**Background**

A maker of 1U rack servers fits two power supplies side by side in the rear of each machine. Either one can carry the whole server, so a technician can change one while the other runs. We need that hot-swap supply, for 550 W from the mains. We expect to build 200,000 a year.

We assemble and test power supplies, and have our own board line. Suppliers nearby cast, machine, mould, stamp, extrude, die-cut and wind, and we buy catalogue parts freely.

**Goals**

- 550 W in total: a main output of 11.6 to 12.8 V up to 45 A, and 12 V standby up to 3 A.
- Ride through 10 ms without mains at full load.
- Swap with one hand and no tool, with a release force of 20 N at most.
- It must not come free while its mains plug is fitted. The cord must be secured against a casual tug.
- Status visible from the rear.

**Constraints**

- Bay: case section 54.5 × 40.8 mm, sides flush. About 253 mm from the bay's rear edge to the tip of the card edge.
- Keying notch, top left at the inner end, seen from the rear: 15.7 long, 19 wide, 8.8 mm deep.
- Card edge: 1.6 mm thick, 40.7 mm wide, 10 mm proud.
- Latching slot in the bay's left wall, 11.5 mm above the case's underside: 9 mm long, 2.5 mm deep.
- The case must also earth to the bay's roof, up to 0.5 mm above it.
- At most 60 mm behind the bay, everything included. At most 850 g.
- Mains 100 to 240 V, 50/60 Hz, through an IEC 60320 C14 inlet. Insulation to IEC 62368-1.
- Air comes from the server at up to 35 °C and leaves at the rear, at most 20 K warmer. At most 65 W of heat at full load from 230 V.
- A 70 N pull when drawn out.

## Design

**What the bay leaves me**

The outside is fixed, so I start with what is left inside. With 0.76 mm sheet, the clear height is 40.8 − 1.52 = 39.3 mm. The rear face must carry a C14 inlet, something to pull, a release and the air outlet. The other end is taken by the card edge and the keying notch.

I budget 55 W of heat at full load, which is 91 % efficiency. For a 15 K rise the air needed is 55 / (1.2 × 1005 × 15) = 3.0 L/s. From 100 V the input current is about 550 / 0.88 / 100 = 6.3 A, inside the inlet's 10 A.

**A 40 mm fan in a 39.3 mm space**

A stock 40 × 28 fan gives 24 CFM (11.3 L/s) in free air and 480 Pa when blocked, so 3.0 L/s is about a quarter of its free flow. It cannot go in the rear face: 40 mm of fan and 24 mm of inlet flange need 64 mm, and the case is 54.5 wide. At the card end, the notch leaves less than 36 mm of width beside it and 32 mm of height below it. So the fan goes in mid-case, in a cut-out of the board.

It is still taller than the space. A 38 mm fan would fit, with 0.6 mm above and below and a tenth less area. I keep the 40 mm one and open a window in the floor and another in the cover. The frame then stands from 0.4 to 40.4 mm, inside the section and touching no steel. Two EPDM isolators carry it by pegs in its own holes. They stand on the floor, and lips on the cover hold them down.

The price is the board, which narrows to 10.4 mm beside the fan. The control circuits stand there on an upright card. Foam beside the fan and under the board stops air from circling back.

The air leaves by slots in the top, sides and face of the nose, about 455 mm² without the row round the top bend. At 3.0 L/s that is 6.7 m/s and a loss of about 75 Pa. The grille and the parts inside add to it, and the sum must be checked against the fan's curve.

**Two pieces of folded steel**

The case is a base and a cover in galvanised DX51D, both from progressive dies, which suit 200,000 a year. The base is floor, two walls and a vented nose in one blank. A separate nose plate would put another joint between the handle and the case. The nose stands 1 mm above the cover, and this step stops the supply against the server.

The sheet weighs about 290 g. At 1.2 mm it would weigh 170 g more and take my 750 g estimate to 920 g, over the limit.

Seven countersunk M3 screws close the case, with their heads flush. Bare sheet would give them one and a half turns of thread, so I draw 0.9 mm collars, which give three. One thickness and one inner bend radius, 0.8 mm, serve both pieces.

**Latch, plug and handle on one face**

A spring leaf runs along the left wall, riveted inside it, with an ear that stands 2.2 mm out through a window. The ear's 20° ramp lets it ride in, and its square face holds against a pull. The rivets sit in a seat sunk 1.9 mm, so their heads stay below the wall's face.

The leaf is 420 stainless, 0.91 × 18 mm, and free for about 88 mm to the thumb. Pushing it until it meets the inlet's flange takes about 7 mm at the thumb and draws the ear in by 3 mm. That needs 3 × 200,000 × 1.13 × 7 / 88³ = 7 N, and about 10 N with the preload. The stress across the first rivet hole is near 420 MPa, so the leaf is formed soft and then hardened.

I considered a moulded leaf. For the same stiffness it would be about 4 mm thick, and with 2 mm of travel beside the board it needs 6 mm where I have 4.5.

An orange PC-ABS tab is moulded over the leaf's end. A rib on it stands 4 mm toward the inlet. A plug body 16 mm wide stops the rib after about 3 mm, while the ear needs about 5 mm at the tab to come free. So the cord comes out first.

Between the inlet's flange and the corner of the nose there are 9.3 mm of face, so the handle is a flat loop 8 mm wide. I mould it in clear polycarbonate, and a two-colour lamp glued in its foot lights the whole loop. An opaque handle would hide a lamp in its foot. It hooks behind the face at the bottom and takes one tapping screw from inside at the top. With 70 N in the middle of the grip, the bar sees 70 × 32.3 / 4 = 565 N·mm on a 4.2 × 8 section, or 24 MPa. A hook-and-loop strap on the grip secures the cord.

**Energy and heat on the board**

The mains feed a filter, a boost stage at 393 V and a half bridge. Half of 393 V through a 16:1 transformer gives 12.3 V, close to the 12.2 V I set.

Hold-up sizes the bulk capacitor. Drawing 580 W for 10 ms between 393 and 340 V takes 2 × 5.8 / (393² − 340²) = 300 µF. A 25 × 35 mm can is too tall for the 32.7 mm above the board, so I take 30 × 25.

The rectifier, boost transistor and boost diode share one aluminium sink, and the half bridge has another. Both are the same extruded comb, sawn to 58 and 26 mm, with the fins along the air.

**Keeping mains off the case**

The longest leads end 2.8 mm above the steel floor, less than the 3 mm I want to earthed metal. A folded 0.4 mm polycarbonate film lies under the board and rises up both sides, and a flat one is stuck under the cover. The inlet's earth lead goes to its own M3.5 standoff. A two-fingered stainless spring, welded under the cover, stands about 2 mm proud and rubs on the bay's roof.

**Bought parts and order of assembly**

The fan, inlet, lamp, wound parts, semiconductors and fasteners are bought. The leads have plugs, or a screwed terminal for the earth, so nothing is soldered inside the case.

1. Clinch seven standoffs into the base. Thread in the latch and rivet it.
2. Snap in the inlet, fit the handle with its lamp, and screw down the earth lead.
3. Lay in the liner and the foam strip.
4. Screw the power devices to their sinks, and solder these, the card and the wound parts to the board.
5. Lower the board, slide its tab into the wall's slot, and fit six screws.
6. Drop in the fan with its isolators and foam, and plug in the leads.
7. Weld the earthing spring to the cover and stick on its film. Close the case with seven screws, test, then add the labels and strap.

**Check against the brief**

- Section: 54.5 × 40.8 mm, but missed by 0.1 mm where the warning label lies on the cover. It needs a recess like the other labels.
- Notch and card edge: met, at 15.7 × 19 × 8.8 mm; 1.6 × 40.7 mm, 10 mm proud.
- Depth to the card's tip: met, about 253 mm.
- Behind the bay: met, about 52 of 60 mm including the strap.
- Mass: 750 g estimated of 850 g, to be weighed with the board's small parts, which aren't modelled.
- Output power and voltage: to be tested.
- Hold-up: to be tested. The 300 µF just covers 10 ms down to 340 V, with nothing for tolerance or ageing. A can 20 % low lasts 8 ms, so the half bridge must hold its output down to about 326 V, or the capacitor must grow.
- Heat and air rise: 55 of 65 W and 15 of 20 K budgeted from 230 V, to be tested. From 100 V, at 88 %, 75 W would warm 3.0 L/s by over 20 K, so the fan must then give 3.2 L/s.
- 35 °C intake: to be tested, and my main doubt. From 100 V the boost sink carries 20 W and runs perhaps 50 to 60 K above its air, so near 100 °C. I have yet to work out the junctions; if they run too hot, the sink must grow.
- No tool: met. One hand: to be tested, since the handle's opening is 28 mm high and the strap takes up 14 mm of the grip. No finger fits beside it; if one can't pull from behind it, the strap must move. Release force: about 10 N, to be tested.
- Plug out first: met for a plug body at least 16 mm wide beside the rib. Slimmer ones need a trial, and under about 12 mm the ear comes free: then the rib must grow, or the buyer name the cord.
- Cord secured: strap fitted, hold to be tested.
- Status: met, by the lit handle.
- 70 N pull: the grip sees 24 MPa, and polycarbonate yields near 60 MPa. The screw's hold in the plastic, the steel face behind the hook, and a yank with the latch still home are to be tested.
- Latching slot: met, with the ear 2.2 of 2.5 mm proud and 8.3 of 9 mm long.
- Insulation, and earthing to the roof: to be tested. Creepage comes first, on the board's tracks, which aren't in the model yet.
- C14 inlet: met, as a bought part. The 100 to 240 V range is to be tested.

Nothing is sealed, so the supply relies on clean server air.

design.py (build123d, millimetres) builds the pieces and their assembly, and ends with product, the parts list, where each made piece names the folder of its shop programs. Its other words: bodies: what moves as one, the first standing still; joins: how the copies of a body hold; joints: a tree, each at 0 in the pose drawn; flexible: thin and springy; stops: copies that meet at the end of a range; cables: drawn only; order: each copy with the way it comes from, and how far; show: about six seconds of the product at work; part_of: the larger machine; in_place: wound, tied or threaded where it sits; limbs: a latch, tab or flap that bends as part of its piece; yearly: how many are made in a year; spec: the ratings, loads, sizes and flows of such a product; tools: tool points with their payload. Part 1 of 2:

FILE: design.py
"""550 W hot-swap server power supply. x runs from the handle to the card edge; the screwed wall is at -y."""
from math import atan2, degrees, radians, tan

from build123d import *


# Case
LENGTH, WIDTH, HEIGHT = 243, 54.5, 40.8
T, R = 0.76, 0.8  # sheet, inner bend radius
BEND = R + T
OUTER = WIDTH / 2
INNER = OUTER - T
COVER_Y = INNER - 0.05  # outside of the cover's flanges
CEILING = HEIGHT - T
WALL_TOP, WALL_END = 39.4, 242.2
FLANGE_Z = 32.2  # lower edge of the cover's flanges
COVER_X = 1.8  # the cover's front edge
FLANGE_X = {-1: 13, 1: 6}  # where they begin, by side
RELIEF = 1
KEY_X, KEY_Y, KEY_Z = 227.3, 8.3, 32  # the notch that keys the supply to its bay
SCREW_X, SCREW_Z = (117.3, 156.3, 212.5), 35.8
TOP_SCREW = (7, -17.2)
M3, CLEAR, SINK_D, SINK_HOLE, COLLAR = 3, 3.2, 5.4, 4.3, 0.9  # thread, clearance hole, countersink, and a drawn collar that gives three turns
CORNER_TAB_X, CORNER_TAB_Y, CORNER_TAB_Z = LENGTH + 0.3, -23.8, (16, 20)
SIDE_HOLES = [(67 + 5 * i, z) for i in range(6) for z in (12, 20)] + [(6, 5.6), (6, 23)]
SIDE_HOLE = 1.6
SIDE_SLOTS, SIDE_SLOT = [(11, 14.3), (11, 27.7)], (1.4, 3.2)
BOARD_SLOT = (229.8, 237.6, 4.6, 7)  # takes a tab of the board
FOOT_CUTS = [(206.6, 226.5, 1.8), (229, 238, 3)]  # through the near bend: from, to, height
FOOT_CUT_Y = -24.5
FAR_HOLE, FAR_HOLE_D = (237.6, 20.8), 4

# Vented nose, folded from the base
NOSE_X, NOSE_TOP = -11.2, 41.8
NOSE_Y = (-18.3, OUTER - BEND)
NOSE_CORNER = (-4.7, -24.5)  # where the slanted side has reached the full width
STEP_X, STEP = COVER_X - 0.6, NOSE_TOP - CEILING  # the step down under the cover, the stop against the server
TONGUE_X, TONGUE_END, TONGUE_Y = 5, 12, -11.5
CHEEK_Z, CHEEK_END, CHEEK_ANGLE = (2.6, 39.2), -0.6, 60
VENT, VENT_Y, VENT_PITCH, VENT_COUNT = (2.4, 4), -20.2, 5.3, 9
VENT_X = (-3.2, -6.8)
BROW_VENT = (-9.2, 39)  # a third row runs round the top bend, between this x and this z
CHEEK_VENT, CHEEK_VENT_X, CHEEK_VENT_Z = (2.4, 4.4), (-6.8, -3.2), [6.4 + 5.8 * i for i in range(6)]
FACE_VENT = 4.4
FACE_VENTS = [(-13.5, 28.2), (20.5, 5.6)]

# Cover
GRILLE_Z, GRILLE_COLUMNS, GRILLE_ROWS = 11.5, [(-23.3, -9.5), (-7.7, 6.3), (8.1, 23.3)], [(13.5, 21), (22.8, 30.2), (32, 37.7)]
RETURN_X, RETURN_Z = 237.5, {-1: (20.5, 38), 1: (23.5, KEY_Z)}  # the grille's flanges, inside the walls
SHALLOW_Z = 38.4  # the near flange, above the grille's
FINGER_X, FINGER_Y, FINGER_WINDOW = 26.2, (7.1, 19.2), (14, 7.4)
LABEL_W, LABEL_R, LABEL_T, RECESS, RECESS_RIM = 46.4, 2.2, 0.1, 0.3, 0.3
LABELS = {"identity": (77, 75), "rating": (188.8, 64.4)}  # middle, length
WARNING_AT, WARNING_R, WARNING_CORNER = (24.4, -11.2), 9.6, 0.6

# Fan: it hangs on the pegs of two rubber isolators, and touches no steel
FAN, FAN_L, FAN_BORE, FAN_HUB, FAN_HOLES, FAN_HOLE, FAN_FLANGE = 40, 28, 37.4, 22, 32, 3.5, 3
FAN_X, FAN_Y, FAN_Z = 136.8, -5.9, HEIGHT / 2
ISOLATOR_T, ISOLATOR_GAP, PAD_T, PAD_W, PAD_BITE, PEG, PEG_L = 1.25, 1, 2, 35, 0.6, 3.7, 3  # squeezed by a fifth
ISOLATOR_W = 2 * (INNER + FAN_Y)  # from the near wall to the edge of the cover's window
WINDOW_X = (FAN_X - FAN_L / 2 - ISOLATOR_GAP, FAN_X + FAN_L / 2 + ISOLATOR_GAP)
WINDOW_Y, LIP_Y, LIP_Z = FAN_Y + ISOLATOR_W / 2, -20.7, 36.8
FLOOR_WINDOW = (FAN_L + 1, FAN - 2)  # under the fan
# Foam, at its free size, shuts the air's way back: squeezed by a sixth beside the fan, by a third under the board
BAFFLE_X, BAFFLE_T = FAN_X - FAN_L / 2, 4
BAFFLE = [(-1.4, -1), (7.6, -1), (12.6, 6), (12.6, 28), (8.6, 33.4), (-1.4, 33.4)]  # its slopes lead it past the liner, and the cover past it
BAFFLE_SLIT = (3, 6, 28.6, BAFFLE[-1][1])  # the lamp's lead is pressed in from above
STRIP, STRIP_T, STRIP_Z = (0, 7, -0.3, 12.3), 6, 0.55

# Earthing spring
SPRING_T, SPRING_R, SPRING_W, CREST_R, CREST = 0.3, 1.2, 6.4, 8, 2.2
SPRING_ROOT, SPRING_TIP = (47, 54), 17

# Latch
LEAF_T, LEAF_R, LEAF_W, LEAF_GAP, LATCH_Z = 0.91, 1.5, 18, 1.1, 23
LEAF_END, LEAF_ROOT, JOG_X, SHOULDER_X, TANG_X = 73.5, 55, (-0.5, -9), -18, -24
SEAT, SEAT_H, RIVET_X, RIVET, RIVET_HOLE = (17, 9), 1.9, (58.5, 69.5), 2, 2.1
CATCH_Z = -LEAF_W / 2 - 2.5  # an ear on the leaf's lower edge, 2.2 proud of the wall
RAMP = [(3.7, 0), (3.7, 4.6), (5, 4.6), (12, 2.1), (12, 0)]  # x and height: a square face, and a ramp that begins under the wall's face
CATCH_WINDOW = (RAMP[0][0] - 0.7, RAMP[-1][0] + 0.7, LATCH_Z + CATCH_Z - 1.6, LATCH_Z + CATCH_Z + 1.6)
TAB_Y, TAB_L, TAB_H, TAB_T, TANG_L, TANG_W, TANG_HOLE = 20.4, 19, 15, 4.4, 9, 11, 3
RIB_H, RIB_T, RIB_X = 4, (1.6, 1.2), (-15, -7.5)  # a fitted mains plug stops this rib before the catch is free
LATCH_SWING = 4.05  # degrees, until the leaf meets the inlet's flange: about 7 mm and 10 N at the finger
LEAF_SLOT_Y = (14.8, TAB_Y + LEAF_T / 2)  # the leaf rests on the slot's outer edge
LEAF_SLOT_Z = (LATCH_Z + CATCH_Z - 1.2, LATCH_Z + LEAF_W / 2 + 0.7)

# Handle, strap and inlet
HANDLE_Y, HANDLE_W, HANDLE_L, HANDLE_Z, GRIP_T = -13.5, 8, 38, (3, 39.5), 4.2
FOOT_L, FOOT_H, PILOT, PILOT_L, LED_Z, LED, LED_L, LED_FOOT = 12, 7.5, 2.4, 10.5, 16.5, 3, 3.5, (4.8, 20)
HANDLE_SCREW_Z = HANDLE_Z[1] - FOOT_H / 2
HOOK_W, HOOK_X, HOOK_Z, HOOK_LIP = 5, (0.9, 4), (5.5, 10), 2.5  # the lower foot hooks behind the face
HOOK_SLOT = (HANDLE_Y - HOOK_W / 2 - 0.25, HANDLE_Y + HOOK_W / 2 + 0.25, HOOK_Z[0] - 0.25, HOOK_Z[1] + HOOK_LIP + 0.25)
LED_SLOT = (HANDLE_Y - 2.4, HANDLE_Y + 2.4, LED_Z - 2.2, LED_Z + 2.2 + HOOK_LIP)  # passes the lamp and its plug
STRAP_Z, STRAP_W = 17, 14
INLET_Y, INLET_Z, INLET_CUT = 3, 21, (20, 27.5)  # IEC 60320 C14, on its side

# Main board, liner and what stands on the board
BOARD_T, BOARD_Z, BOARD_X, BOARD_Y = 1.6, 5, (14, 242), 25.3
BOARD_TOP = BOARD_Z + BOARD_T
EDGE_X, EDGE_Y, EDGE_KEY = 253.2, (-21.2, 19.5), 3
FAN_CUT = (119.3, 154.3, WINDOW_Y + 0.2)
LEAF_CUT = (76, 22)  # room for the latch
POSTS, POST_D = [(18.5, -20.3), (18.5, 17.5), (86.3, 21.3), (115.3, -20.3), (160, -20.3), (236, 20.3)], 4.2
EARTH_POST, EARTH_POST_D, EARTH_M = (9, -7), 5.4, 3.5
LINER_T, LINER_X, LINER_Z, LINER_LOW, LINER_HOLE = 0.4, (13, 233), 39, 14, 6
LINER_LEAN = 2  # degrees: its walls lean in, so that the cover's flanges pass outside them
LINER_NOTCHES, LINER_NOTCH_Z = [(SCREW_X[0] - 3.5, SCREW_X[1] + 3.5), (SCREW_X[2] - 3.5, LENGTH)], 31.4  # for the case screws and the keying notch
LINER_STEP = (228.5, 4)  # under the board's tab
ROOF = (LINER_X[0], KEY_X - 1, -24.8, 24.8)  # the same film, under the cover
ROOF_NOTCH = (FINGER_X + 6, SPRING_ROOT[1] + 1, FINGER_Y[0] - 4, OUTER)  # round the earthing spring's root
LEAD_L, LEAD_PLAY = BOARD_T + 1.4, 0.3
SINK_H, SINK_PLATE, FIN_L, FIN_T, FINS = 27, 4.5, 8, 1.2, 7
FIN_PITCH = (SINK_H - FIN_T) / (FINS - 1)
SINK_LIFT, SINK_SCREW_Z = 2, FIN_T / 2 + 3.5 * FIN_PITCH  # clear of the tracks; between two fins
DEVICE_Z = SINK_LIFT + SINK_SCREW_Z
SINKS = {"boost": (80.3, -11.5, 58, (-17.8, -1, 9.9)), "bridge": (170, 3.5, 26, (-6.2, 6.2))}  # middle, face, length, screws
SINK_PIN, SINK_PIN_DEPTH, SINK_PIN_END = 2, 5, 3
CARD_X, CARD_Y, CARD_L, CARD_H, CARD_T = 148, 20, 41, 28, 1.6  # the control card stands beside the fan
HEADER_Y, HEADER_RISE, HEADER_PITCH, HEADER_WAYS, PITCH = 17.5, 4, 2, 18, 2.54
HEADER_PINS = [(k - (HEADER_WAYS - 1) / 2) * HEADER_PITCH for k in range(HEADER_WAYS) if k not in (14, 15)]  # two are left out for creepage
HEADER_NETS = "G1 ISENSE PGND VSENSE BUS MAINS RELAY TRIP VAUX ON FB CS PGND G3 HB G2"

# Leaded parts: the lead's diameter and the leads' places, in the order of their numbers
LEADS = {
    "fuse": (0.8, [(-3.2, 0), (3.2, 0)]),
    "filter choke": (1, [(-4, 5), (4, 5), (4, -5), (-4, -5)]),
    "boost choke": (1.2, [(-8, 0), (8, 0)]),
    "resonant choke": (1, [(-4.5, 0), (4.5, 0)]),
    "main transformer": (1.8, [(-12, -11), (-12, -2), *[(13, y) for y in (-13, -9.5, -3.5, 0, 3.5, 9.5, 13)]]),
    "standby transformer": (0.7, [(-9, 5), (-9, 1), (-9, -3), (-9, -6), (9, 3), (9, -3)]),
    "bulk capacitor": (1.7, [(0, -5), (0, 5)]),
    "rectifier": (1.2, [(5.08 * (1.5 - k), 2) for k in range(4)]),
    "transistor": (0.8, [(PITCH, 1.7), (0, 4.2), (-PITCH, 1.7)]),  # the drain is set forward for creepage
    "diode": (0.8, [(PITCH, 3), (-PITCH, 3)]),
    "header": (0.7, [(x, 0) for x in HEADER_PINS]),
    **{name: (SINK_PIN, [(side * (l / 2 - SINK_PIN_END), -SINK_PLATE / 2) for side in (-1, 1)]) for name, (_, _, l, _) in SINKS.items()},
}
DEVICES = [(x + screw, y) for x, y, _, screws in SINKS.values() for screw in screws]
PLACES = {
    "F1": ("fuse", (20.5, -5.1)), "L1": ("filter choke", (41.8, -13)), "L2": ("filter choke", (41.8, 8.5)), "L3": ("boost choke", (65.5, 5.3)),
    "L4": ("resonant choke", (174.8, -17.3)), "T1": ("main transformer", (199, -8)), "T2": ("standby transformer", (197, 17)),
    "C6": ("bulk capacitor", (103.3, 9.3)), "BR1": ("rectifier", DEVICES[0]), "Q1": ("transistor", DEVICES[1]), "D1": ("diode", DEVICES[2]),
    "Q2": ("transistor", DEVICES[3]), "Q3": ("transistor", DEVICES[4]), "J3": ("header", (CARD_X, HEADER_Y)),
    "HS1": ("boost", SINKS["boost"][:2]), "HS2": ("bridge", SINKS["bridge"][:2]),
}
MAINS_PLUG, MAINS_PITCH, FAN_PLUG, LAMP_PLUG = (19.5, 4.6), 7.92, (219.9, 13), (227.5, 21.9)  # JST VH, PH and PH

# Middle lines of the bent sheets
M = T / 2
CHANNEL = [(M - OUTER, HEIGHT), (M - OUTER, M), (OUTER - M, M), (OUTER - M, HEIGHT)]
NOSE = [(0, M), (NOSE_X + M, M), (NOSE_X + M, NOSE_TOP - M), (STEP_X - STEP, NOSE_TOP - M), (STEP_X, CEILING - M), (TONGUE_END, CEILING - M)]
CHEEK_Y = NOSE_Y[0] - (R + M) * tan(radians(CHEEK_ANGLE / 2))
CHEEKS = [(CHEEK_END, CHEEK_Y - (CHEEK_END - NOSE_X - M) / tan(radians(CHEEK_ANGLE))), (NOSE_X + M, CHEEK_Y), (NOSE_X + M, OUTER - M), (CHEEK_END, OUTER - M)]
CORNER_TAB = [(WALL_END, M - OUTER), (CORNER_TAB_X + M, M - OUTER), (CORNER_TAB_X + M, CORNER_TAB_Y)]
LID = [(M - COVER_Y, FLANGE_Z), (M - COVER_Y, HEIGHT - M), (COVER_Y - M, HEIGHT - M), (COVER_Y - M, FLANGE_Z)]
LID_END = LENGTH - BEND
GRILLE = [(KEY_X, HEIGHT - M), (LENGTH - M, HEIGHT - M), (LENGTH - M, GRILLE_Z)]
RETURN = [(RETURN_X, M - COVER_Y), (LENGTH - M, M - COVER_Y), (LENGTH - M, COVER_Y - M), (RETURN_X, COVER_Y - M)]
LIP_ROOT = FAN_L / 2 + ISOLATOR_GAP + BEND + RELIEF  # from the fan's middle
LIP = [(LIP_ROOT, HEIGHT - M), (FAN_L / 2 + ISOLATOR_GAP + M, HEIGHT - M), (FAN_L / 2 + ISOLATOR_GAP + M, LIP_Z)]
ROOT_Y = INNER - SEAT_H - LEAF_T / 2
LEAF = [(LEAF_END, ROOT_Y), (LEAF_ROOT, ROOT_Y), (JOG_X[0], INNER - LEAF_GAP - LEAF_T / 2), (JOG_X[1], TAB_Y), (TANG_X - TANG_L, TAB_Y)]
LEAF_SLOPE = degrees(atan2(SEAT_H - LEAF_GAP, LEAF_ROOT - JOG_X[0]))
CATCH = [(0, 0), (0, CATCH_Z), (RAMP[1][1], CATCH_Z)]
LEAF_EDGE = [(LEAF_END, LEAF_W / 2), (SHOULDER_X, LEAF_W / 2), (TANG_X, TANG_W / 2), (TANG_X - TANG_L, TANG_W / 2)]
TANG_HOLE_X = TANG_X - TANG_L / 2
SPRING_Z = CEILING - RECESS - SPRING_T / 2
ARCH = [(SPRING_ROOT[1], SPRING_Z), (FINGER_X + 6.8, SPRING_Z), (FINGER_X, HEIGHT + CREST + 1.5), (FINGER_X - 6.6, CEILING - SPRING_T / 2), (SPRING_TIP, CEILING - SPRING_T / 2)]
ARCH_R = (SPRING_R, CREST_R, SPRING_R)
LINER_Y = INNER - LINER_T / 2
LINER_TOP_Y = LINER_Y - (LINER_Z - T - LINER_T / 2) * tan(radians(LINER_LEAN))
TROUGH = [(-LINER_TOP_Y, LINER_Z), (-LINER_Y, T + LINER_T / 2), (LINER_Y, T + LINER_T / 2), (LINER_TOP_Y, LINER_Z)]

UP = (Align.CENTER, Align.CENTER, Align.MIN)
NEAR_WALL, FAR_WALL = Plane.XZ.offset(OUTER), Plane.XZ.offset(-INNER)  # sketches on these extrude to -y
FACE = Plane.YZ.offset(NOSE_X)
SIDE_SCREWS = [Location((x, side * OUTER, SCREW_Z), (-90 * side, 0, 0)) for side in (-1, 1) for x in SCREW_X]


def bent(points, t=T, r=R):
    """The section of a sheet that is bent along this middle line."""
    with BuildSketch() as section:
        with BuildLine():
            FilletPolyline(*points, radius=[each + t / 2 for each in r] if isinstance(r, tuple) else r + t / 2)
        trace(line_width=t)
    return section.sketch


def span(u0, u1, v0, v1):
    """A rectangle by its edges."""
    return Pos((u0 + u1) / 2, (v0 + v1) / 2) * Face.make_rect(abs(u1 - u0), abs(v1 - v0))


def prism(plane, shapes, start, end):
    """Shapes drawn on XY, XZ or YZ, from start to end along the third axis."""
    way = sum(plane.z_dir)
    with BuildPart(mode=Mode.PRIVATE) as body:
        with BuildSketch(plane.offset(way * start)):
            add(shapes)
        extrude(amount=way * (end - start))
    return body.part


def nose_vents():
    """Two rows, less the corner that the slanted side takes."""
    return [(x, VENT_Y + VENT_PITCH * i) for row, x in enumerate(VENT_X) for i in range(row, VENT_COUNT)]


def grille_openings():
    """Three by three, less the corner that the keying notch takes."""
    return [(column, row) for column in GRILLE_COLUMNS for row in GRILLE_ROWS][:-1]


def make_base():
    with BuildPart() as nose:
        add(prism(Plane.XZ, bent(NOSE), -OUTER, OUTER))
        with BuildSketch():
            Polygon((NOSE_X, NOSE_Y[0]), (NOSE_X + BEND, NOSE_Y[0]), NOSE_CORNER, (TONGUE_END, NOSE_CORNER[1]), (TONGUE_END, TONGUE_Y),
                    (TONGUE_X, TONGUE_Y), (TONGUE_X, NOSE_Y[1]), (NOSE_X, NOSE_Y[1]), align=None)
        extrude(amount=NOSE_TOP, mode=Mode.INTERSECT)
        with BuildSketch(Plane.XY.offset(NOSE_TOP)):
            with Locations(nose_vents()):
                Rectangle(*VENT)
        extrude(amount=-T, mode=Mode.SUBTRACT)
        with BuildSketch(Plane.XY.offset(BROW_VENT[1])):
            with Locations([(BROW_VENT[0] - 2, VENT_Y + VENT_PITCH * i) for i in range(1, VENT_COUNT)]):
                Rectangle(4, VENT[1])
        extrude(amount=4, mode=Mode.SUBTRACT)
        add(prism(Plane.XY, bent(CHEEKS), *CHEEK_Z))
        for corner, end in ((CHEEKS[1], CHEEKS[0]), (CHEEKS[2], CHEEKS[3])):
            way = (Vector(end) - Vector(corner)).normalized()
            with BuildSketch(Plane(corner, way, way.cross(Vector(0, 0, 1)))):
                with Locations([((x - corner[0]) / way.X, z) for x in CHEEK_VENT_X for z in CHEEK_VENT_Z]):
                    Rectangle(*CHEEK_VENT)
            extrude(amount=T, both=True, mode=Mode.SUBTRACT)
        with BuildSketch(FACE):
            with Locations((INLET_Y, INLET_Z)):
                Rectangle(*INLET_CUT)
            with Locations(FACE_VENTS):
                Rectangle(FACE_VENT, FACE_VENT)
            with Locations((HANDLE_Y, HANDLE_SCREW_Z)):
                Circle(CLEAR / 2)
            add([span(*LEAF_SLOT_Y, *LEAF_SLOT_Z), span(*HOOK_SLOT), span(*LED_SLOT)])
        extrude(amount=T, mode=Mode.SUBTRACT)
        with Locations((*TOP_SCREW, CEILING - T - COLLAR)):
            Cylinder((M3 + T) / 2, COLLAR, align=UP)
            Cylinder(M3 / 2, COLLAR + T, align=UP, mode=Mode.SUBTRACT)
    with BuildPart() as base:
        add(prism(Plane.YZ, bent(CHANNEL), 0, WALL_END))
        for side in (-1, 1):
            add(prism(Plane.XZ, span(FLANGE_X[side] - RELIEF, LENGTH, WALL_TOP, HEIGHT), 0, side * OUTER), mode=Mode.SUBTRACT)
        add(prism(Plane.XY, bent(CORNER_TAB), *CORNER_TAB_Z))
        with BuildSketch(NEAR_WALL):
            with Locations(SIDE_HOLES):
                Circle(SIDE_HOLE / 2)
            with Locations(SIDE_SLOTS):
                SlotOverall(*SIDE_SLOT[::-1], rotation=90)
            add([span(*BOARD_SLOT), *[span(x0, x1, 0, z) for x0, x1, z in FOOT_CUTS]])
        extrude(amount=-OUTER - FOOT_CUT_Y, mode=Mode.SUBTRACT)
        with BuildSketch(FAR_WALL):
            with Locations(FAR_HOLE):
                Circle(FAR_HOLE_D / 2)
            add([span(KEY_X, LENGTH, KEY_Z, HEIGHT), span(*CATCH_WINDOW)])
        extrude(amount=-T, mode=Mode.SUBTRACT)
        for sunk, mode in ((0, Mode.ADD), (T, Mode.SUBTRACT)):  # the latch's seat, which also sinks the rivet heads
            with BuildSketch(FAR_WALL.offset(SEAT_H - sunk)):
                with Locations((sum(RIVET_X) / 2, LATCH_Z)):
                    RectangleRounded(*SEAT, 2)
            extrude(amount=-SEAT_H, taper=-45, mode=mode)
        with Locations([Location((x, OUTER, LATCH_Z), (-90, 0, 0)) for x in RIVET_X]):
            Hole(RIVET_HOLE / 2, SEAT_H + T)
        with Locations(SIDE_SCREWS):
            CounterSinkHole(SINK_HOLE / 2, SINK_D / 2, T, 90)
        with Locations((FAN_X, FAN_Y)):
            Box(*FLOOR_WINDOW, T, align=UP, mode=Mode.SUBTRACT)
        with Locations([(*at, T) for at in POSTS]):
            Hole(POST_D / 2, T)
        with Locations((*EARTH_POST, T)):
            Hole(EARTH_POST_D / 2, T)
        add(nose.part)
    return base.part

def make_cover():
    flat_y = COVER_Y - BEND
    with BuildPart() as grille:
        add(prism(Plane.XZ, bent(GRILLE), -flat_y, KEY_Y))
        add(prism(Plane.YZ, span(KEY_Y, flat_y, GRILLE_Z, KEY_Z), LENGTH - T, LENGTH))
        for side in (-1, 1):
            add(prism(Plane.XY, bent([(LENGTH - M, 0), *RETURN[::side][2:]]), *RETURN_Z[side]))
        with BuildSketch(Plane.YZ.offset(LENGTH)):
            add([span(*column, *row) for column, row in grille_openings()])
        extrude(amount=-T, mode=Mode.SUBTRACT)
    with BuildPart() as cover:
        add(prism(Plane.YZ, bent(LID), COVER_X, LID_END))
        with BuildSketch(Plane.XY.offset(FLANGE_Z)):
            add([span(0, FLANGE_X[side], side * (flat_y - 0.5), side * OUTER) for side in (-1, 1)])
            add([span(KEY_X, LENGTH, KEY_Y, OUTER), span(*WINDOW_X, -OUTER, WINDOW_Y)])
            add(span(FAN_X - LIP_ROOT, FAN_X + LIP_ROOT, LIP_Y - RELIEF, WINDOW_Y))
            with Locations([(FINGER_X, y) for y in FINGER_Y]):
                Rectangle(*FINGER_WINDOW)
        extrude(amount=HEIGHT, mode=Mode.SUBTRACT)
        add(prism(Plane.XZ, span(RETURN_X - 0.5, LENGTH, FLANGE_Z, SHALLOW_Z), -OUTER, 0), mode=Mode.SUBTRACT)
        for side in (-1, 1):
            add(prism(Plane.XY, span(COVER_X, FLANGE_X[side] - RELIEF, 0, side * COVER_Y), CEILING, HEIGHT))
            add(prism(Plane.XZ, bent([(FAN_X + side * x, z) for x, z in LIP]), LIP_Y, WINDOW_Y - RELIEF))
        for level, mode in ((CEILING, Mode.ADD), (HEIGHT, Mode.SUBTRACT)):  # recesses for the labels
            with BuildSketch(Plane.XY.offset(level - RECESS)):
                for x, length in LABELS.values():
                    with Locations((x, 0)):
                        RectangleRounded(length + 2 * RECESS_RIM, LABEL_W + 2 * RECESS_RIM, 2.5)
            extrude(amount=RECESS, taper=-45, mode=mode)
        with Locations([screw * Pos(0, 0, COVER_Y - OUTER - T - COLLAR) for screw in SIDE_SCREWS]):
            Cylinder((M3 + T) / 2, COLLAR, align=UP)
            Cylinder(M3 / 2, COLLAR + T, align=UP, mode=Mode.SUBTRACT)
        with Locations((*TOP_SCREW, HEIGHT)):
            CounterSinkHole(SINK_HOLE / 2, SINK_D / 2, T, 90)
        add(grille.part)
    return cover.part


def make_earthing_spring():
    with BuildPart() as spring:
        for y in FINGER_Y:
            add(prism(Plane.XZ, bent(ARCH, SPRING_T, ARCH_R), y - SPRING_W / 2, y + SPRING_W / 2))
        add(prism(Plane.XY, span(*SPRING_ROOT, *FINGER_Y), SPRING_Z - SPRING_T / 2, SPRING_Z + SPRING_T / 2))
    return spring.part


def make_latch_leaf():
    with BuildPart() as catch:
        add(prism(Plane.YZ, bent(CATCH, LEAF_T, LEAF_R), RAMP[0][0], RAMP[-1][0]))
        with BuildSketch():
            Polygon(*RAMP, (RAMP[-1][0], -LEAF_T), (RAMP[0][0], -LEAF_T), align=None)
        extrude(amount=LEAF_W, both=True, mode=Mode.INTERSECT)
    with BuildPart() as leaf:
        add(prism(Plane.XY, bent(LEAF, LEAF_T, LEAF_R), -LEAF_W / 2, LEAF_W / 2))
        with BuildSketch(Plane.XZ):
            Polygon(*LEAF_EDGE, *[(x, -z) for x, z in LEAF_EDGE[::-1]], align=None)
            with Locations([(x, 0) for x in RIVET_X]):
                Circle(RIVET_HOLE / 2, mode=Mode.SUBTRACT)
            with Locations((TANG_HOLE_X, 0)):
                Circle(TANG_HOLE / 2, mode=Mode.SUBTRACT)
        extrude(amount=-OUTER, mode=Mode.INTERSECT)
        add(Pos(LEAF_ROOT, ROOT_Y) * Rot(0, 0, -LEAF_SLOPE) * Pos(-LEAF_ROOT, 0) * catch.part)
    return leaf.part


def tab_insert():
    """The tab is moulded over the leaf's tang, and keyed through its hole."""
    return Pos(-TANG_X, -TAB_Y) * make_latch_leaf()


def make_release_tab():
    leaf = tab_insert()
    with BuildPart() as tab:
        with BuildSketch(Plane.XZ) as outline:
            add(span(-TAB_L, 0, -TAB_H / 2, TAB_H / 2))
            fillet(outline.vertices().group_by(Axis.X)[0], 4)
        extrude(amount=TAB_T / 2, both=True, taper=2)
        with BuildSketch(Plane.XZ.offset(-TAB_T / 2)):
            with Locations((-TAB_L / 2, 0)), GridLocations(3.5, 0, 4, 1):
                SlotOverall(TAB_H - 5, 1.4, rotation=90)
        extrude(amount=-0.6, taper=15)
        with BuildSketch(Plane.XZ.offset(TAB_T / 2)):  # cored out
            with Locations((4.9 - TAB_L, 0)):
                RectangleRounded(6.2, TAB_H - 3.6, 2.2)
        extrude(amount=-2.1, taper=3, mode=Mode.SUBTRACT)
        with BuildSketch(Plane.XZ):
            add(span(1 - TAB_L, -1, -RIB_T[0] / 2, RIB_T[0] / 2))
        with BuildSketch(Plane.XZ.offset(TAB_T / 2 + RIB_H)):
            add(span(*RIB_X, -RIB_T[1] / 2, RIB_T[1] / 2))
        loft()
        add(leaf, mode=Mode.SUBTRACT)
    return tab.part


def handle_cores():
    """The screw's pilot hole, and the seat of the lamp that lights the handle."""
    with BuildPart() as cores:
        with BuildSketch(Plane.YZ):
            with Locations((0, HANDLE_SCREW_Z)):
                Circle(PILOT / 2)
        extrude(amount=-PILOT_L, taper=0.5)
        with BuildSketch(Plane.YZ):
            with Locations((0, LED_Z)):
                Circle(LED / 2 + 0.05)
        extrude(amount=-LED_L)
    return cores.part


def make_handle():
    (low, high), (foot_x, foot_z) = HANDLE_Z, LED_FOOT
    with BuildPart() as handle:
        with BuildSketch(Plane.XZ) as outline:
            add(span(-HANDLE_L, 0, low, high))
            fillet(outline.vertices().group_by(Axis.X)[0], 4)
            with BuildLine():
                FilletPolyline((0, high - FOOT_H), (-FOOT_L, high - FOOT_H), (-FOOT_L, high - GRIP_T), (GRIP_T - HANDLE_L, high - GRIP_T), (GRIP_T - HANDLE_L, low + GRIP_T),
                               (-foot_x, low + GRIP_T), (-foot_x, foot_z), (0, foot_z), radius=1.5)
                Line((0, foot_z), (0, high - FOOT_H))
            make_face(mode=Mode.SUBTRACT)
        extrude(amount=HANDLE_W / 2, both=True, taper=1)
        with BuildSketch(Plane.XZ):
            add([span(-1, HOOK_X[1], *HOOK_Z), span(*HOOK_X, HOOK_Z[0] - HOOK_LIP, HOOK_Z[1])])
        extrude(amount=HOOK_W / 2, both=True, taper=1)
        add(handle_cores(), mode=Mode.SUBTRACT)
    return handle.part


def make_strap():
    """A hook-and-loop strap, rolled up round the grip."""
    with BuildPart() as strap:
        with BuildSketch():
            with Locations((6, -1)):
                Ellipse(11, 8.5)
        extrude(amount=STRAP_W)
        fillet(strap.edges().filter_by(GeomType.ELLIPSE), 2)
        Box(GRIP_T, HANDLE_W, STRAP_W, align=UP, mode=Mode.SUBTRACT)
    return strap.part


def make_label(length):
    with BuildPart() as label:
        with BuildSketch():
            RectangleRounded(length, LABEL_W, LABEL_R)
        extrude(amount=LABEL_T)
    return label.part


def make_identity_label():
    return make_label(LABELS["identity"][1])


def make_rating_label():
    return make_label(LABELS["rating"][1])


def make_warning_label():
    with BuildPart() as label:
        with BuildSketch() as outline:
            RegularPolygon(WARNING_R, 3)
            fillet(outline.vertices(), WARNING_CORNER)
        extrude(amount=LABEL_T)
    return label.part


def make_isolator():
    """Its pegs enter the fan's holes; it stands on the floor, and the cover's lips hold its pads down."""
    with BuildPart() as isolator:
        with BuildSketch() as outline:
            add(span(-ISOLATOR_W / 2, ISOLATOR_W / 2, T - FAN_Z, FAN / 2))
            fillet(outline.vertices(), 3)
        extrude(amount=ISOLATOR_T)
        add(prism(Plane.XY, span(-PAD_W / 2, PAD_W / 2, T - FAN_Z, LIP_Z - FAN_Z + PAD_BITE), ISOLATOR_T, ISOLATOR_T + PAD_T))
        Hole(FAN_BORE / 2)
        with BuildSketch():
            with GridLocations(FAN_HOLES, FAN_HOLES, 2, 2):
                Circle(PEG / 2)
        extrude(amount=-PEG_L)
    return isolator.part


def make_baffle():
    with BuildPart() as baffle:
        with BuildSketch():
            Polygon(*BAFFLE, align=None)
            add(span(*BAFFLE_SLIT), mode=Mode.SUBTRACT)
        extrude(amount=BAFFLE_T)
    return baffle.part


def make_foam_strip():
    return prism(Plane.XY, span(*STRIP), 0, STRIP_T)


def make_liner():
    with BuildPart() as liner:
        add(prism(Plane.YZ, bent(TROUGH, LINER_T, R), *LINER_X))
        add(prism(Plane.XY, span(*FAN_CUT[:2], -OUTER, FAN_CUT[2]), 0, HEIGHT), mode=Mode.SUBTRACT)
        add(prism(Plane.XZ, span(0, LEAF_CUT[0], LINER_LOW, HEIGHT), 0, OUTER), mode=Mode.SUBTRACT)
        add(prism(Plane.XZ, span(LINER_STEP[0], LENGTH, LINER_STEP[1], HEIGHT), -OUTER, 0), mode=Mode.SUBTRACT)
        add(prism(Plane.XZ, [span(*notch, LINER_NOTCH_Z, HEIGHT) for notch in LINER_NOTCHES], -OUTER, OUTER), mode=Mode.SUBTRACT)
        with Locations([(*at, T + LINER_T) for at in POSTS[:-1]]):
            Hole(LINER_HOLE / 2, LINER_T)
    return liner.part


def make_cover_liner():
    """It sticks under the labels' recesses, and shuts the windows of the earthing spring from below."""
    with BuildPart() as liner:
        with BuildSketch():
            add(span(*ROOF))
            add([span(*FAN_CUT[:2], -OUTER, FAN_CUT[2]), span(*ROOF_NOTCH)], mode=Mode.SUBTRACT)
        extrude(amount=LINER_T)
    return liner.part


def make_heat_sink(name):
    """An extruded comb. The devices are screwed to the face y = 0, over thermal compound."""
    _, _, length, screws = SINKS[name]
    with BuildPart() as sink:
        with BuildSketch(Plane.YZ):
            add(span(-SINK_PLATE, 0, 0, SINK_H))
            with Locations((-SINK_PLATE - FIN_L / 2, SINK_H / 2)), GridLocations(0, FIN_PITCH, 1, FINS):
                Rectangle(FIN_L, FIN_T)
        extrude(amount=length / 2, both=True)
        with Locations([Location((x, 0, SINK_SCREW_Z), (-90, 0, 0)) for x in screws]):
            Hole(M3 / 2, SINK_PLATE)
        with Locations(LEADS[name][1]):
            Hole(SINK_PIN / 2, SINK_PIN_DEPTH + 1)
    return sink.part


def make_boost_heat_sink():
    return make_heat_sink("boost")


def make_bridge_heat_sink():
    return make_heat_sink("bridge")


def board_outline():
    (x0, x1), (near, far), tab = BOARD_X, EDGE_Y, (BOARD_SLOT[0] + 0.3, BOARD_SLOT[1] - 0.3)
    with BuildSketch() as outline:
        add([span(x0, x1, -BOARD_Y, BOARD_Y), span(*tab, -INNER - 0.5, 0), span(x1, EDGE_X, near, far)])
        add([span(*FAN_CUT[:2], -OUTER, FAN_CUT[2]), span(x0, LEAF_CUT[0], LEAF_CUT[1], OUTER)], mode=Mode.SUBTRACT)
        fillet(outline.vertices(), 0.8)
        with Locations((EDGE_X, EDGE_KEY)):
            Circle(0.8, mode=Mode.SUBTRACT)
    return outline.sketch


def make_main_board():
    with BuildPart() as board:
        with BuildSketch():
            add(board_outline())
            with Locations(POSTS):
                Circle(CLEAR / 2, mode=Mode.SUBTRACT)
            for kind, at in PLACES.values():
                with Locations(at), Locations(LEADS[kind][1]):
                    Circle((LEADS[kind][0] + LEAD_PLAY) / 2, mode=Mode.SUBTRACT)
        extrude(amount=BOARD_T)
    return board.part


def make_control_card():
    with BuildPart() as card:
        with BuildSketch():
            add(span(-CARD_L / 2, CARD_L / 2, 0, CARD_H))
            with Locations([(x, HEADER_RISE) for x in HEADER_PINS]):
                Circle((LEADS["header"][0] + LEAD_PLAY) / 2, mode=Mode.SUBTRACT)
        extrude(amount=CARD_T)
    return card.part


# Bought parts; those on the board stand on z = 0, with their leads below. A wound part is one solid of one material
def leads(kind, up=1):
    d, places = LEADS[kind]
    with BuildPart() as pins:
        with Locations([(*at, -LEAD_L) for at in places]):
            Cylinder(d / 2, LEAD_L + up, align=UP)
    return pins.part


def make_ring_choke(kind, d, bore, width, plane):
    with BuildPart() as choke:
        with BuildSketch(plane):
            with Locations((0, d / 2 + 0.5)):
                Circle(d / 2)
                Circle(bore / 2, mode=Mode.SUBTRACT)
        extrude(amount=width / 2, both=True)
        fillet(choke.edges().filter_by(GeomType.CIRCLE), (d - bore) / 5)
        with BuildSketch(plane):
            add(span(-0.35 * d, 0.35 * d, 0, 1.5))
        extrude(amount=width / 2, both=True)
        add(leads(kind))
    return choke.part


def make_wound_core(kind, length, width, height):
    """A taped ferrite frame round a winding, on an insulating base with pins."""
    with BuildPart() as core:
        Box(length, width, 2, align=UP)
        Box(0.6 * length, width, height, align=UP)
        with Locations((0, 0, height / 2 + 1)):
            Box(length, 0.8 * width, 0.6 * height, mode=Mode.SUBTRACT)
            Cylinder(0.39 * width, 0.6 * height)
        add(leads(kind))
    return core.part


def make_fuse():
    """It stands on one lead; the other comes down beside it in a sleeve."""
    d, (lead, body) = LEADS["fuse"]
    with BuildPart() as fuse:
        with BuildLine(Plane.XZ):
            FilletPolyline((body[0], 22), (body[0], 25), (lead[0], 25), lead, radius=1.5)
        with BuildSketch(Plane.XY.offset(22)):
            with Locations(body):
                Circle(d / 2 + 0.3)
        sweep()
        with Locations(body):
            Cylinder(2.9, 22.5, align=UP)
        add(leads("fuse"))
    return fuse.part


def make_bulk_capacitor():
    with BuildPart() as can:
        Cylinder(15, 25, align=UP)
        fillet(can.edges().filter_by(GeomType.CIRCLE), 1)
        add(leads("bulk capacitor"))
    return can.part


def make_device(kind, width, tab, body):
    """A fully moulded power device, with its back on y = 0."""
    with BuildPart() as device:
        add(prism(Plane.YZ, [span(0, tab, 4, DEVICE_Z + 3.3), span(0, body, 4, DEVICE_Z - 3.4)], -width / 2, width / 2))
        with Locations(Location((0, tab, DEVICE_Z), (-90, 0, 0))):
            Hole(1.6)
        add(leads(kind, 5))
    return device.part


def make_solder_pin():
    with BuildPart() as pin:
        Cylinder(1.6, SINK_LIFT, align=UP)
        Cylinder(SINK_PIN / 2 + 0.04, SINK_LIFT + SINK_PIN_DEPTH, align=UP)  # over the knurl
        with Locations((0, 0, -LEAD_L)):
            Cylinder(SINK_PIN / 2, LEAD_L, align=UP)
    return pin.part


def make_header():
    d = LEADS["header"][0]
    with BuildPart() as header:
        Box(HEADER_WAYS * HEADER_PITCH, HEADER_PITCH, HEADER_PITCH, align=UP)
        add(leads("header", HEADER_RISE + d))
        with BuildSketch(Plane.XZ):
            with Locations([(x, HEADER_RISE) for x in HEADER_PINS]):
                Circle(d / 2 - 0.02)
        extrude(amount=HEADER_Y - CARD_Y - CARD_T - 1)
    return header.part


def make_fan_frame():
    with BuildPart() as frame:
        with BuildSketch():
            RectangleRounded(FAN, FAN, 3)
        extrude(amount=FAN_L)
        with BuildSketch(Plane.XY.offset(FAN_FLANGE)):  # pockets between the duct and the corner posts
            with PolarLocations(0, 4):
                Polygon((7.5, 20), (15, 15.5), (15, 20), align=None)
            mirror(about=Plane.YZ)
        extrude(amount=FAN_L - 2 * FAN_FLANGE, mode=Mode.SUBTRACT)
        Hole(FAN_BORE / 2)
        with GridLocations(FAN_HOLES, FAN_HOLES, 2, 2):
            Hole(FAN_HOLE / 2, FAN_FLANGE)
            with Locations((0, 0, FAN_L)):
                Hole(FAN_HOLE / 2, FAN_FLANGE)
        Cylinder(FAN_HUB / 2, 6, align=UP)
        with PolarLocations(15, 5):
            Box(9, 1, 6, align=UP)
    return frame.part


def make_fan_rotor():
    with BuildPart() as rotor:
        with BuildSketch(Plane.XY.offset(9)):
            with PolarLocations(14.2, 5):
                Rectangle(7.8, 1.6)
        add([Solid.extrude_linear_with_rotation(blade, (0, 0, 0), (0, 0, 17), 55) for blade in rotor.pending_faces])
        with Locations((0, 0, 6.4)):
            Cylinder(FAN_HUB / 2, 21, align=UP)
    return rotor.part


def make_inlet():
    """IEC 60320 C14: a recess of 24.5 x 16.5, pins 2 x 4 and 14 apart; the earth pin is 4 off and 3 longer."""
    with BuildPart() as inlet:
        with BuildSketch():
            RectangleRounded(31, 24, 2)
        extrude(amount=3)
        with BuildSketch():
            RectangleRounded(INLET_CUT[1] - 0.4, INLET_CUT[0] - 0.4, 2.3)
        extrude(amount=-16)
        with BuildSketch(Plane.XY.offset(3)):
            Polygon((-12.25, -8.25), (12.25, -8.25), (12.25, 3.3), (7.3, 8.25), (-7.3, 8.25), (-12.25, 3.3), align=None)
        extrude(amount=-17, mode=Mode.SUBTRACT)
        for x, y, length in ((-7, -2, 12), (7, -2, 12), (0, 2, 15)):
            with Locations((x, y, -14)):
                Box(2, 4, length, align=UP)
            with Locations((x, y, -22)):
                Box(0.8, 4.8, 6, align=UP)
        with BuildSketch(Plane.XZ):  # snaps
            Polygon((13.2, -T - 0.1), (13.2, -T - 7), (14.5, -T - 0.1), align=None)
            mirror(about=Plane.YZ)
        extrude(amount=4, both=True)
    return inlet.part


def make_led():
    with BuildPart() as led:
        Cylinder(LED / 2, 5.1, align=UP)
        fillet(led.edges().sort_by(Axis.Z)[-1], 1.4)
        Cylinder(1.9, 1, align=UP)
        with Locations((-1.27, 0, -4), (1.27, 0, -4)):
            Box(0.5, 0.5, 4, align=UP)
    return led.part


def make_ring_terminal():
    with BuildPart() as terminal:
        with BuildSketch():
            Circle(3.3)
            add(span(0, 5.5, -1.4, 1.4))
            Circle(1.85, mode=Mode.SUBTRACT)
        extrude(amount=0.75)
        with Locations(Location((4.7, 0, 1.65), (0, 90, 0))):
            Cylinder(1.65, 4.8, align=UP)
    return terminal.part

def make_standoff(barrel, thread):
    with BuildPart() as standoff:
        Cylinder(barrel / 2, BOARD_Z, align=UP)
        Cylinder(barrel / 2 + 0.04, T, align=UP)  # the hexagon head sinks into the sheet, which flows into a groove behind it
        Hole(thread / 2)
    return standoff.part


def make_toothed_washer():
    with BuildPart() as washer:
        with BuildSketch():
            Circle(3.5)
            Circle(1.85, mode=Mode.SUBTRACT)
            with PolarLocations(3.5, 10):
                Rectangle(1.6, 0.7, mode=Mode.SUBTRACT)
        extrude(amount=0.5)
    return washer.part


def make_rivet():
    with BuildPart() as rivet:
        with Locations((0, 0, -T - LEAF_T)):
            Cylinder(RIVET / 2, T + LEAF_T, align=UP)
        Cone(1.8, 0.8, 0.6, align=UP)
        with Locations(Location((0, 0, -T - LEAF_T), (180, 0, 0))):  # the rolled end
            Cone(1.5, 1.1, 0.5, align=UP)
            Cylinder(0.7, 0.5, align=UP, mode=Mode.SUBTRACT)
    return rivet.part


def make_screw(d, length, head=None, washer=0):
    """head: a pan head's diameter and height, over a captive spring washer if it has one; countersunk if left out."""
    with BuildPart() as screw:
        with Locations((0, 0, washer - length)):
            Cylinder(d / 2, length - washer, align=UP)
        if not head:
            with Locations((0, 0, -0.7)):
                Cone(SINK_D / 2 - 0.7, SINK_D / 2, 0.7, align=UP)
        else:
            Cylinder(head[0] / 2, head[1] + washer, align=UP)
            fillet(screw.edges().sort_by(Axis.Z)[-1], 1.2)
        with BuildSketch(Plane.XY.offset(head[1] + washer if head else 0)):
            Rectangle(2.6, 0.7)
            Rectangle(0.7, 2.6)
        extrude(amount=-1.2, mode=Mode.SUBTRACT)
    return screw.part


def on_board(reference):
    return Pos(*PLACES[reference][1], BOARD_TOP)


def copies(name, count):
    return [f"{name}-{k + 1}" for k in range(count)]


def threaded(name, grams, male, d, pitch, start, end):
    return {"bought": name, "material": "zinc steel", "finish": "zinc steel", "grams": grams,
            "threads": [{"male": male, "d": d, "pitch": pitch, "from": [0, 0, start], "to": [0, 0, end]}]}


if __name__ == "__main__":
    fan_at = Location((FAN_X - FAN_L / 2, FAN_Y, FAN_Z), (0, 90, 0))
    outward = (0, -90, 0)  # z toward the handle
    earth = Pos(*EARTH_POST, BOARD_Z)
    isolator, standoff, pin = make_isolator(), make_standoff(POST_D, M3), make_solder_pin()
    filter_choke, mosfet, rivet = make_ring_choke("filter choke", 20, 7, 11, Plane.YZ), make_device("transistor", 10.2, 2.8, 4.7), make_rivet()
    case_screw, board_screw, device_screw = make_screw(M3, 3), make_screw(M3, 6, (5.6, 2.4), 1), make_screw(M3, 8, (5.6, 2.4), 1)
    assembly = Compound(children=[
        Pos() * make_base(),  # Base-1
        Pos() * make_cover(),  # Cover-1
        Pos() * make_earthing_spring(),  # Earthing spring-1
        Pos(0, 0, LATCH_Z) * make_latch_leaf(),  # Latch leaf-1
        Pos(TANG_X, TAB_Y, LATCH_Z) * make_release_tab(),  # Release tab-1
        *[Location((x, OUTER - SEAT_H, LATCH_Z), (-90, 0, 0)) * rivet for x in RIVET_X],  # Rivet
        Pos(NOSE_X, HANDLE_Y) * make_handle(),  # Handle-1
        Pos(NOSE_X - HANDLE_L + GRIP_T / 2, HANDLE_Y, STRAP_Z) * make_strap(),  # Cord strap-1
        Location((NOSE_X + T, HANDLE_Y, HANDLE_SCREW_Z), (0, 90, 0)) * make_screw(2.9, 9.5, (5.5, 2.4)),  # Handle screw-1
        Location((NOSE_X + T + 1, HANDLE_Y, LED_Z), outward) * make_led(),  # Status LED-1
        Location((NOSE_X, INLET_Y, INLET_Z), outward) * make_inlet(),  # Mains inlet-1
        *[Pos(at) * standoff for at in POSTS],  # Standoff
        Pos(EARTH_POST) * make_standoff(EARTH_POST_D, EARTH_M),  # Earth standoff-1
        earth * Rot(0, 0, -90) * make_ring_terminal(),  # Earth terminal-1
        earth * Pos(0, 0, 0.75) * make_toothed_washer(),  # Toothed washer-1
        earth * Pos(0, 0, 1.25) * make_screw(EARTH_M, 5, (7, 2.6)),  # Earth screw-1
        Pos() * make_liner(),  # Liner-1
        Pos(0, 0, CEILING - RECESS - LINER_T) * make_cover_liner(),  # Cover liner-1
        Pos(BAFFLE_X, FAN_Y + FAN / 2, STRIP_Z) * make_foam_strip(),  # Foam strip-1
        Pos(0, 0, BOARD_Z) * make_main_board(),  # Main board-1
        *[Pos(*at, BOARD_TOP) * board_screw for at in POSTS],  # Board screw
        Location((CARD_X, CARD_Y + CARD_T, BOARD_TOP), (90, 0, 0)) * make_control_card(),  # Control card-1
        on_board("J3") * make_header(),  # Card header-1
        on_board("F1") * make_fuse(),  # Mains fuse-1
        *[on_board(reference) * filter_choke for reference in ("L1", "L2")],  # Filter choke
        on_board("L3") * make_ring_choke("boost choke", 29, 9, 15, Plane.XZ),  # Boost choke-1
        on_board("L4") * make_wound_core("resonant choke", 17, 14, 20),  # Resonant choke-1
        on_board("T1") * make_wound_core("main transformer", 30, 33, 27),  # Main transformer-1
        on_board("T2") * make_wound_core("standby transformer", 21, 15.4, 25),  # Standby transformer-1
        on_board("C6") * make_bulk_capacitor(),  # Bulk capacitor-1
        on_board("HS1") * Pos(Z=SINK_LIFT) * make_boost_heat_sink(),  # Boost heat sink-1
        on_board("HS2") * Pos(Z=SINK_LIFT) * make_bridge_heat_sink(),  # Half-bridge heat sink-1
        *[on_board(sink) * Pos(at) * pin for sink in ("HS1", "HS2") for at in LEADS[PLACES[sink][0]][1]],  # Solder pin
        on_board("BR1") * make_device("rectifier", 22, 3.5, 3.5),  # Bridge rectifier-1
        on_board("D1") * make_device("diode", 10.2, 2.8, 4.7),  # Boost diode-1
        *[on_board(reference) * mosfet for reference in ("Q1", "Q2", "Q3")],  # Power MOSFET
        *[Location((x, y + (2.8 if k else 3.5), BOARD_TOP + DEVICE_Z), (-90, 0, 0)) * device_screw for k, (x, y) in enumerate(DEVICES)],  # Device screw
        fan_at * make_fan_frame(),  # Fan frame-1
        fan_at * make_fan_rotor(),  # Fan rotor-1
        *[Location((FAN_X + side * FAN_L / 2, FAN_Y, FAN_Z), (90, 90 * side, 0)) * isolator for side in (-1, 1)],  # Fan isolator
        Location((BAFFLE_X, FAN_Y + FAN / 2, BOARD_TOP), (90, 90, 0)) * make_baffle(),  # Air baffle-1
        *[place * case_screw for place in (*SIDE_SCREWS, Pos(*TOP_SCREW, HEIGHT))],  # Case screw
        Pos(LABELS["identity"][0], 0, HEIGHT - RECESS) * make_identity_label(),  # Identity label-1
        Pos(LABELS["rating"][0], 0, HEIGHT - RECESS) * make_rating_label(),  # Rating label-1
        Pos(*WARNING_AT, HEIGHT) * make_warning_label(),  # Warning label-1
    ])

DEVICE_COPIES = ["Bridge rectifier-1", "Power MOSFET-1", "Boost diode-1", "Power MOSFET-2", "Power MOSFET-3"]
MAGNETICS = [*copies("Filter choke", 2), "Boost choke-1", "Resonant choke-1", "Main transformer-1", "Standby transformer-1"]
STANDOFFS = [*copies("Standoff", len(POSTS)), "Earth standoff-1"]
FROM_ABOVE, FROM_FAR, FROM_INSIDE, FROM_OUTSIDE = ({"from": way, "travel": 50} for way in ([0, 0, 1], [0, 1, 0], [1, 0, 0], [-1, 0, 0]))
TAB_X = NOSE_X + 22  # the ends of the inlet's solder tabs
LIVE, NEUTRAL = ([MAINS_PLUG[0], MAINS_PLUG[1] + side * MAINS_PITCH / 2, BOARD_TOP + 16.5] for side in (-1, 1))
LAMP_LEAD = [(2, HANDLE_Y, 25, [0.6, 0, 1]), (16, -13, 35, [1, 0.2, 0]), (55, 18, 36.5, [1, 0.2, 0]), (100, 21, 37, [1, 0, 0]),
             (BAFFLE_X, 18.6, 37, [1, 0, 0]), (175, 18.6, 37, [1, 0, 0]), (210, 20, 34.5, [1, 0, -0.5])]
product = {
    "name": "550 W hot-swap server power supply",
    "yearly": 200000,
    "part_of": "rack server",
    "pieces": {
        "Base": {"folder": "base", "material": "galvanised steel DX51D", "finish": "zinc steel"},
        "Cover": {"folder": "cover", "material": "galvanised steel DX51D", "finish": "zinc steel"},
        "Earthing spring": {"folder": "earthing_spring", "material": "stainless spring steel 301", "finish": "stainless steel", "flexible": True},
        "Latch leaf": {"folder": "latch_leaf", "material": "stainless steel 420", "finish": "stainless steel"},
        "Release tab": {"folder": "release_tab", "material": "PC-ABS V0", "finish": "#e0672e plastic"},
        "Handle": {"folder": "handle", "material": "PC V0", "finish": "clear"},
        "Liner": {"folder": "liner", "material": "PC V0", "finish": "black plastic", "flexible": True},
        "Cover liner": {"folder": "cover_liner", "material": "PC V0", "finish": "black plastic", "flexible": True},
        "Fan isolator": {"folder": "fan_isolator", "material": "rubber EPDM", "finish": "black rubber"},
        "Air baffle": {"folder": "air_baffle", "material": "foam", "finish": "black rubber"},
        "Foam strip": {"folder": "foam_strip", "material": "foam", "finish": "black rubber"},
        "Boost heat sink": {"folder": "boost_heat_sink", "material": "aluminium 6063-T6", "finish": "aluminium"},
        "Half-bridge heat sink": {"folder": "bridge_heat_sink", "material": "aluminium 6063-T6", "finish": "aluminium"},
        "Main board": {"folder": "main_board", "material": "FR4"},
        "Control card": {"folder": "control_card", "material": "FR4"},
        "Identity label": {"folder": "identity_label", "material": "PET", "finish": "white plastic"},
        "Rating label": {"folder": "rating_label", "material": "PET", "finish": "white plastic"},
        "Warning label": {"folder": "warning_label", "material": "PET", "finish": "#e2b81e plastic"},
        "Fan frame": {"bought": "fan 40 x 28 12 V 8 W 24 CFM 480 Pa, four-wire", "material": "PBT-GF30 V0", "finish": "black plastic", "grams": 32},
        "Fan rotor": {"bought": "fan 40 x 28 12 V 8 W 24 CFM 480 Pa, four-wire", "material": "PBT-GF30 V0", "finish": "black plastic", "grams": 18},
        "Mains inlet": {"bought": "IEC appliance inlet C14, 10 A 250 V, snap-in, 0.8 mm panel, with sleeved leads and a VH plug", "material": "PA6-GF30 V0", "finish": "black plastic", "grams": 11},
        "Cord strap": {"bought": "hook-and-loop strap 14 x 200", "material": "fabric", "finish": "black fabric", "grams": 2},
        "Status LED": {"bought": "LED 3 mm, green and amber back to back, with a sleeved lead and a PH plug", "material": "epoxy", "finish": "green plastic", "grams": 0.2},
        "Card header": {"bought": "right-angle pin header 1 x 18, 2 mm pitch", "material": "PBT-GF30 V0", "finish": "black plastic", "grams": 1},
        "Mains fuse": {"bought": "ceramic fuse 5 x 20 T10A H 250 V, axial leads, sleeved", "material": "ceramic", "finish": "white plastic", "grams": 1.5},
        # The losses are those at full load from 230 V; from 100 V the boost choke loses 6 W, and the boost sink carries 20 W
        "Filter choke": {"bought": "common-mode choke 2 x 3 mH 8 A, enamelled wire on a ferrite ring, on a base, 1 W", "material": "copper", "finish": "copper", "grams": 13},
        "Boost choke": {"bought": "ring choke 500 uH 8 A, enamelled wire on a coated powder core, on a base, 4 W", "material": "copper", "finish": "copper", "grams": 52},
        "Resonant choke": {"bought": "litz-wire ferrite choke 22 uH 5 A, saturating at 18 A, 1.5 W", "material": "ferrite", "finish": "dark grey plastic", "grams": 17},
        "Main transformer": {"bought": "PQ32 LLC transformer 16:1:1, 100 uH, leakage 2 uH, foil secondaries, core in three layers of tape, reinforced 4 kV, loss 5 W", "material": "ferrite", "finish": "#d8b52a plastic", "grams": 85},
        "Standby transformer": {"bought": "flyback transformer 132 kHz, 12 V 4 A and 15 V, core of 60 mm2 in three layers of tape, reinforced 4 kV, loss 2 W", "material": "ferrite", "finish": "#d8b52a plastic", "grams": 22},
        "Bulk capacitor": {"bought": "snap-in electrolytic capacitor 300 uF 420 V 105 C, 30 x 25", "material": "aluminium", "finish": "#2a2320 plastic", "grams": 27},
        "Bridge rectifier": {"bought": "bridge rectifier GBU 15 A 600 V, loss 5 W", "material": "epoxy", "finish": "black plastic", "grams": 4},
        "Boost diode": {"bought": "SiC diode 6 A 600 V, TO-220F, loss 2 W", "material": "epoxy", "finish": "black plastic", "grams": 2},
        "Power MOSFET": {"bought": "MOSFET 600 V 0.1 ohm, TO-220F, loss 3 W", "material": "epoxy", "finish": "black plastic", "grams": 2},
        "Solder pin": {"bought": "knurled solder pin 2 x 10 with collar, tinned brass", "material": "brass C260", "finish": "tin", "grams": 0.35},
        "Standoff": threaded("thin-sheet self-clinching standoff M3 x 5, for sheet from 0.63", 0.3, False, M3, 0.5, BOARD_Z, 0),
        "Earth standoff": threaded("thin-sheet self-clinching standoff M3.5 x 5, for sheet from 0.63", 0.6, False, EARTH_M, 0.6, BOARD_Z, 0),
        "Case screw": threaded("undercut countersunk screw M3 x 3, cross recess, thread lock", 0.25, True, M3, 0.5, -0.7, -3),
        "Board screw": threaded("pan head screw M3 x 6, cross recess, with captive spring washer", 0.8, True, M3, 0.5, 0, -5),
        "Device screw": threaded("pan head screw M3 x 8, cross recess, with captive spring washer", 0.9, True, M3, 0.5, 0, -7),
        "Earth screw": threaded("pan head screw M3.5 x 5, cross recess", 1, True, EARTH_M, 0.6, 0, -5),
        "Handle screw": {"bought": "TAPPING 2.9x9.5"},
        "Rivet": {"bought": "semi-tubular rivet 2 x 3, oval head, steel, as set", "material": "zinc steel", "finish": "zinc steel", "grams": 0.08},
        "Earth terminal": {"bought": "crimp ring terminal M3.5, 0.5-1.5 mm2", "material": "copper, tinned", "finish": "tin", "grams": 0.4},
        "Toothed washer": {"bought": "toothed lock washer DIN 6798 A M3.5", "material": "zinc steel", "finish": "zinc steel", "grams": 0.05},
    },
    "bodies": {"case": ["Base-1"], "rotor": ["Fan rotor-1"]},
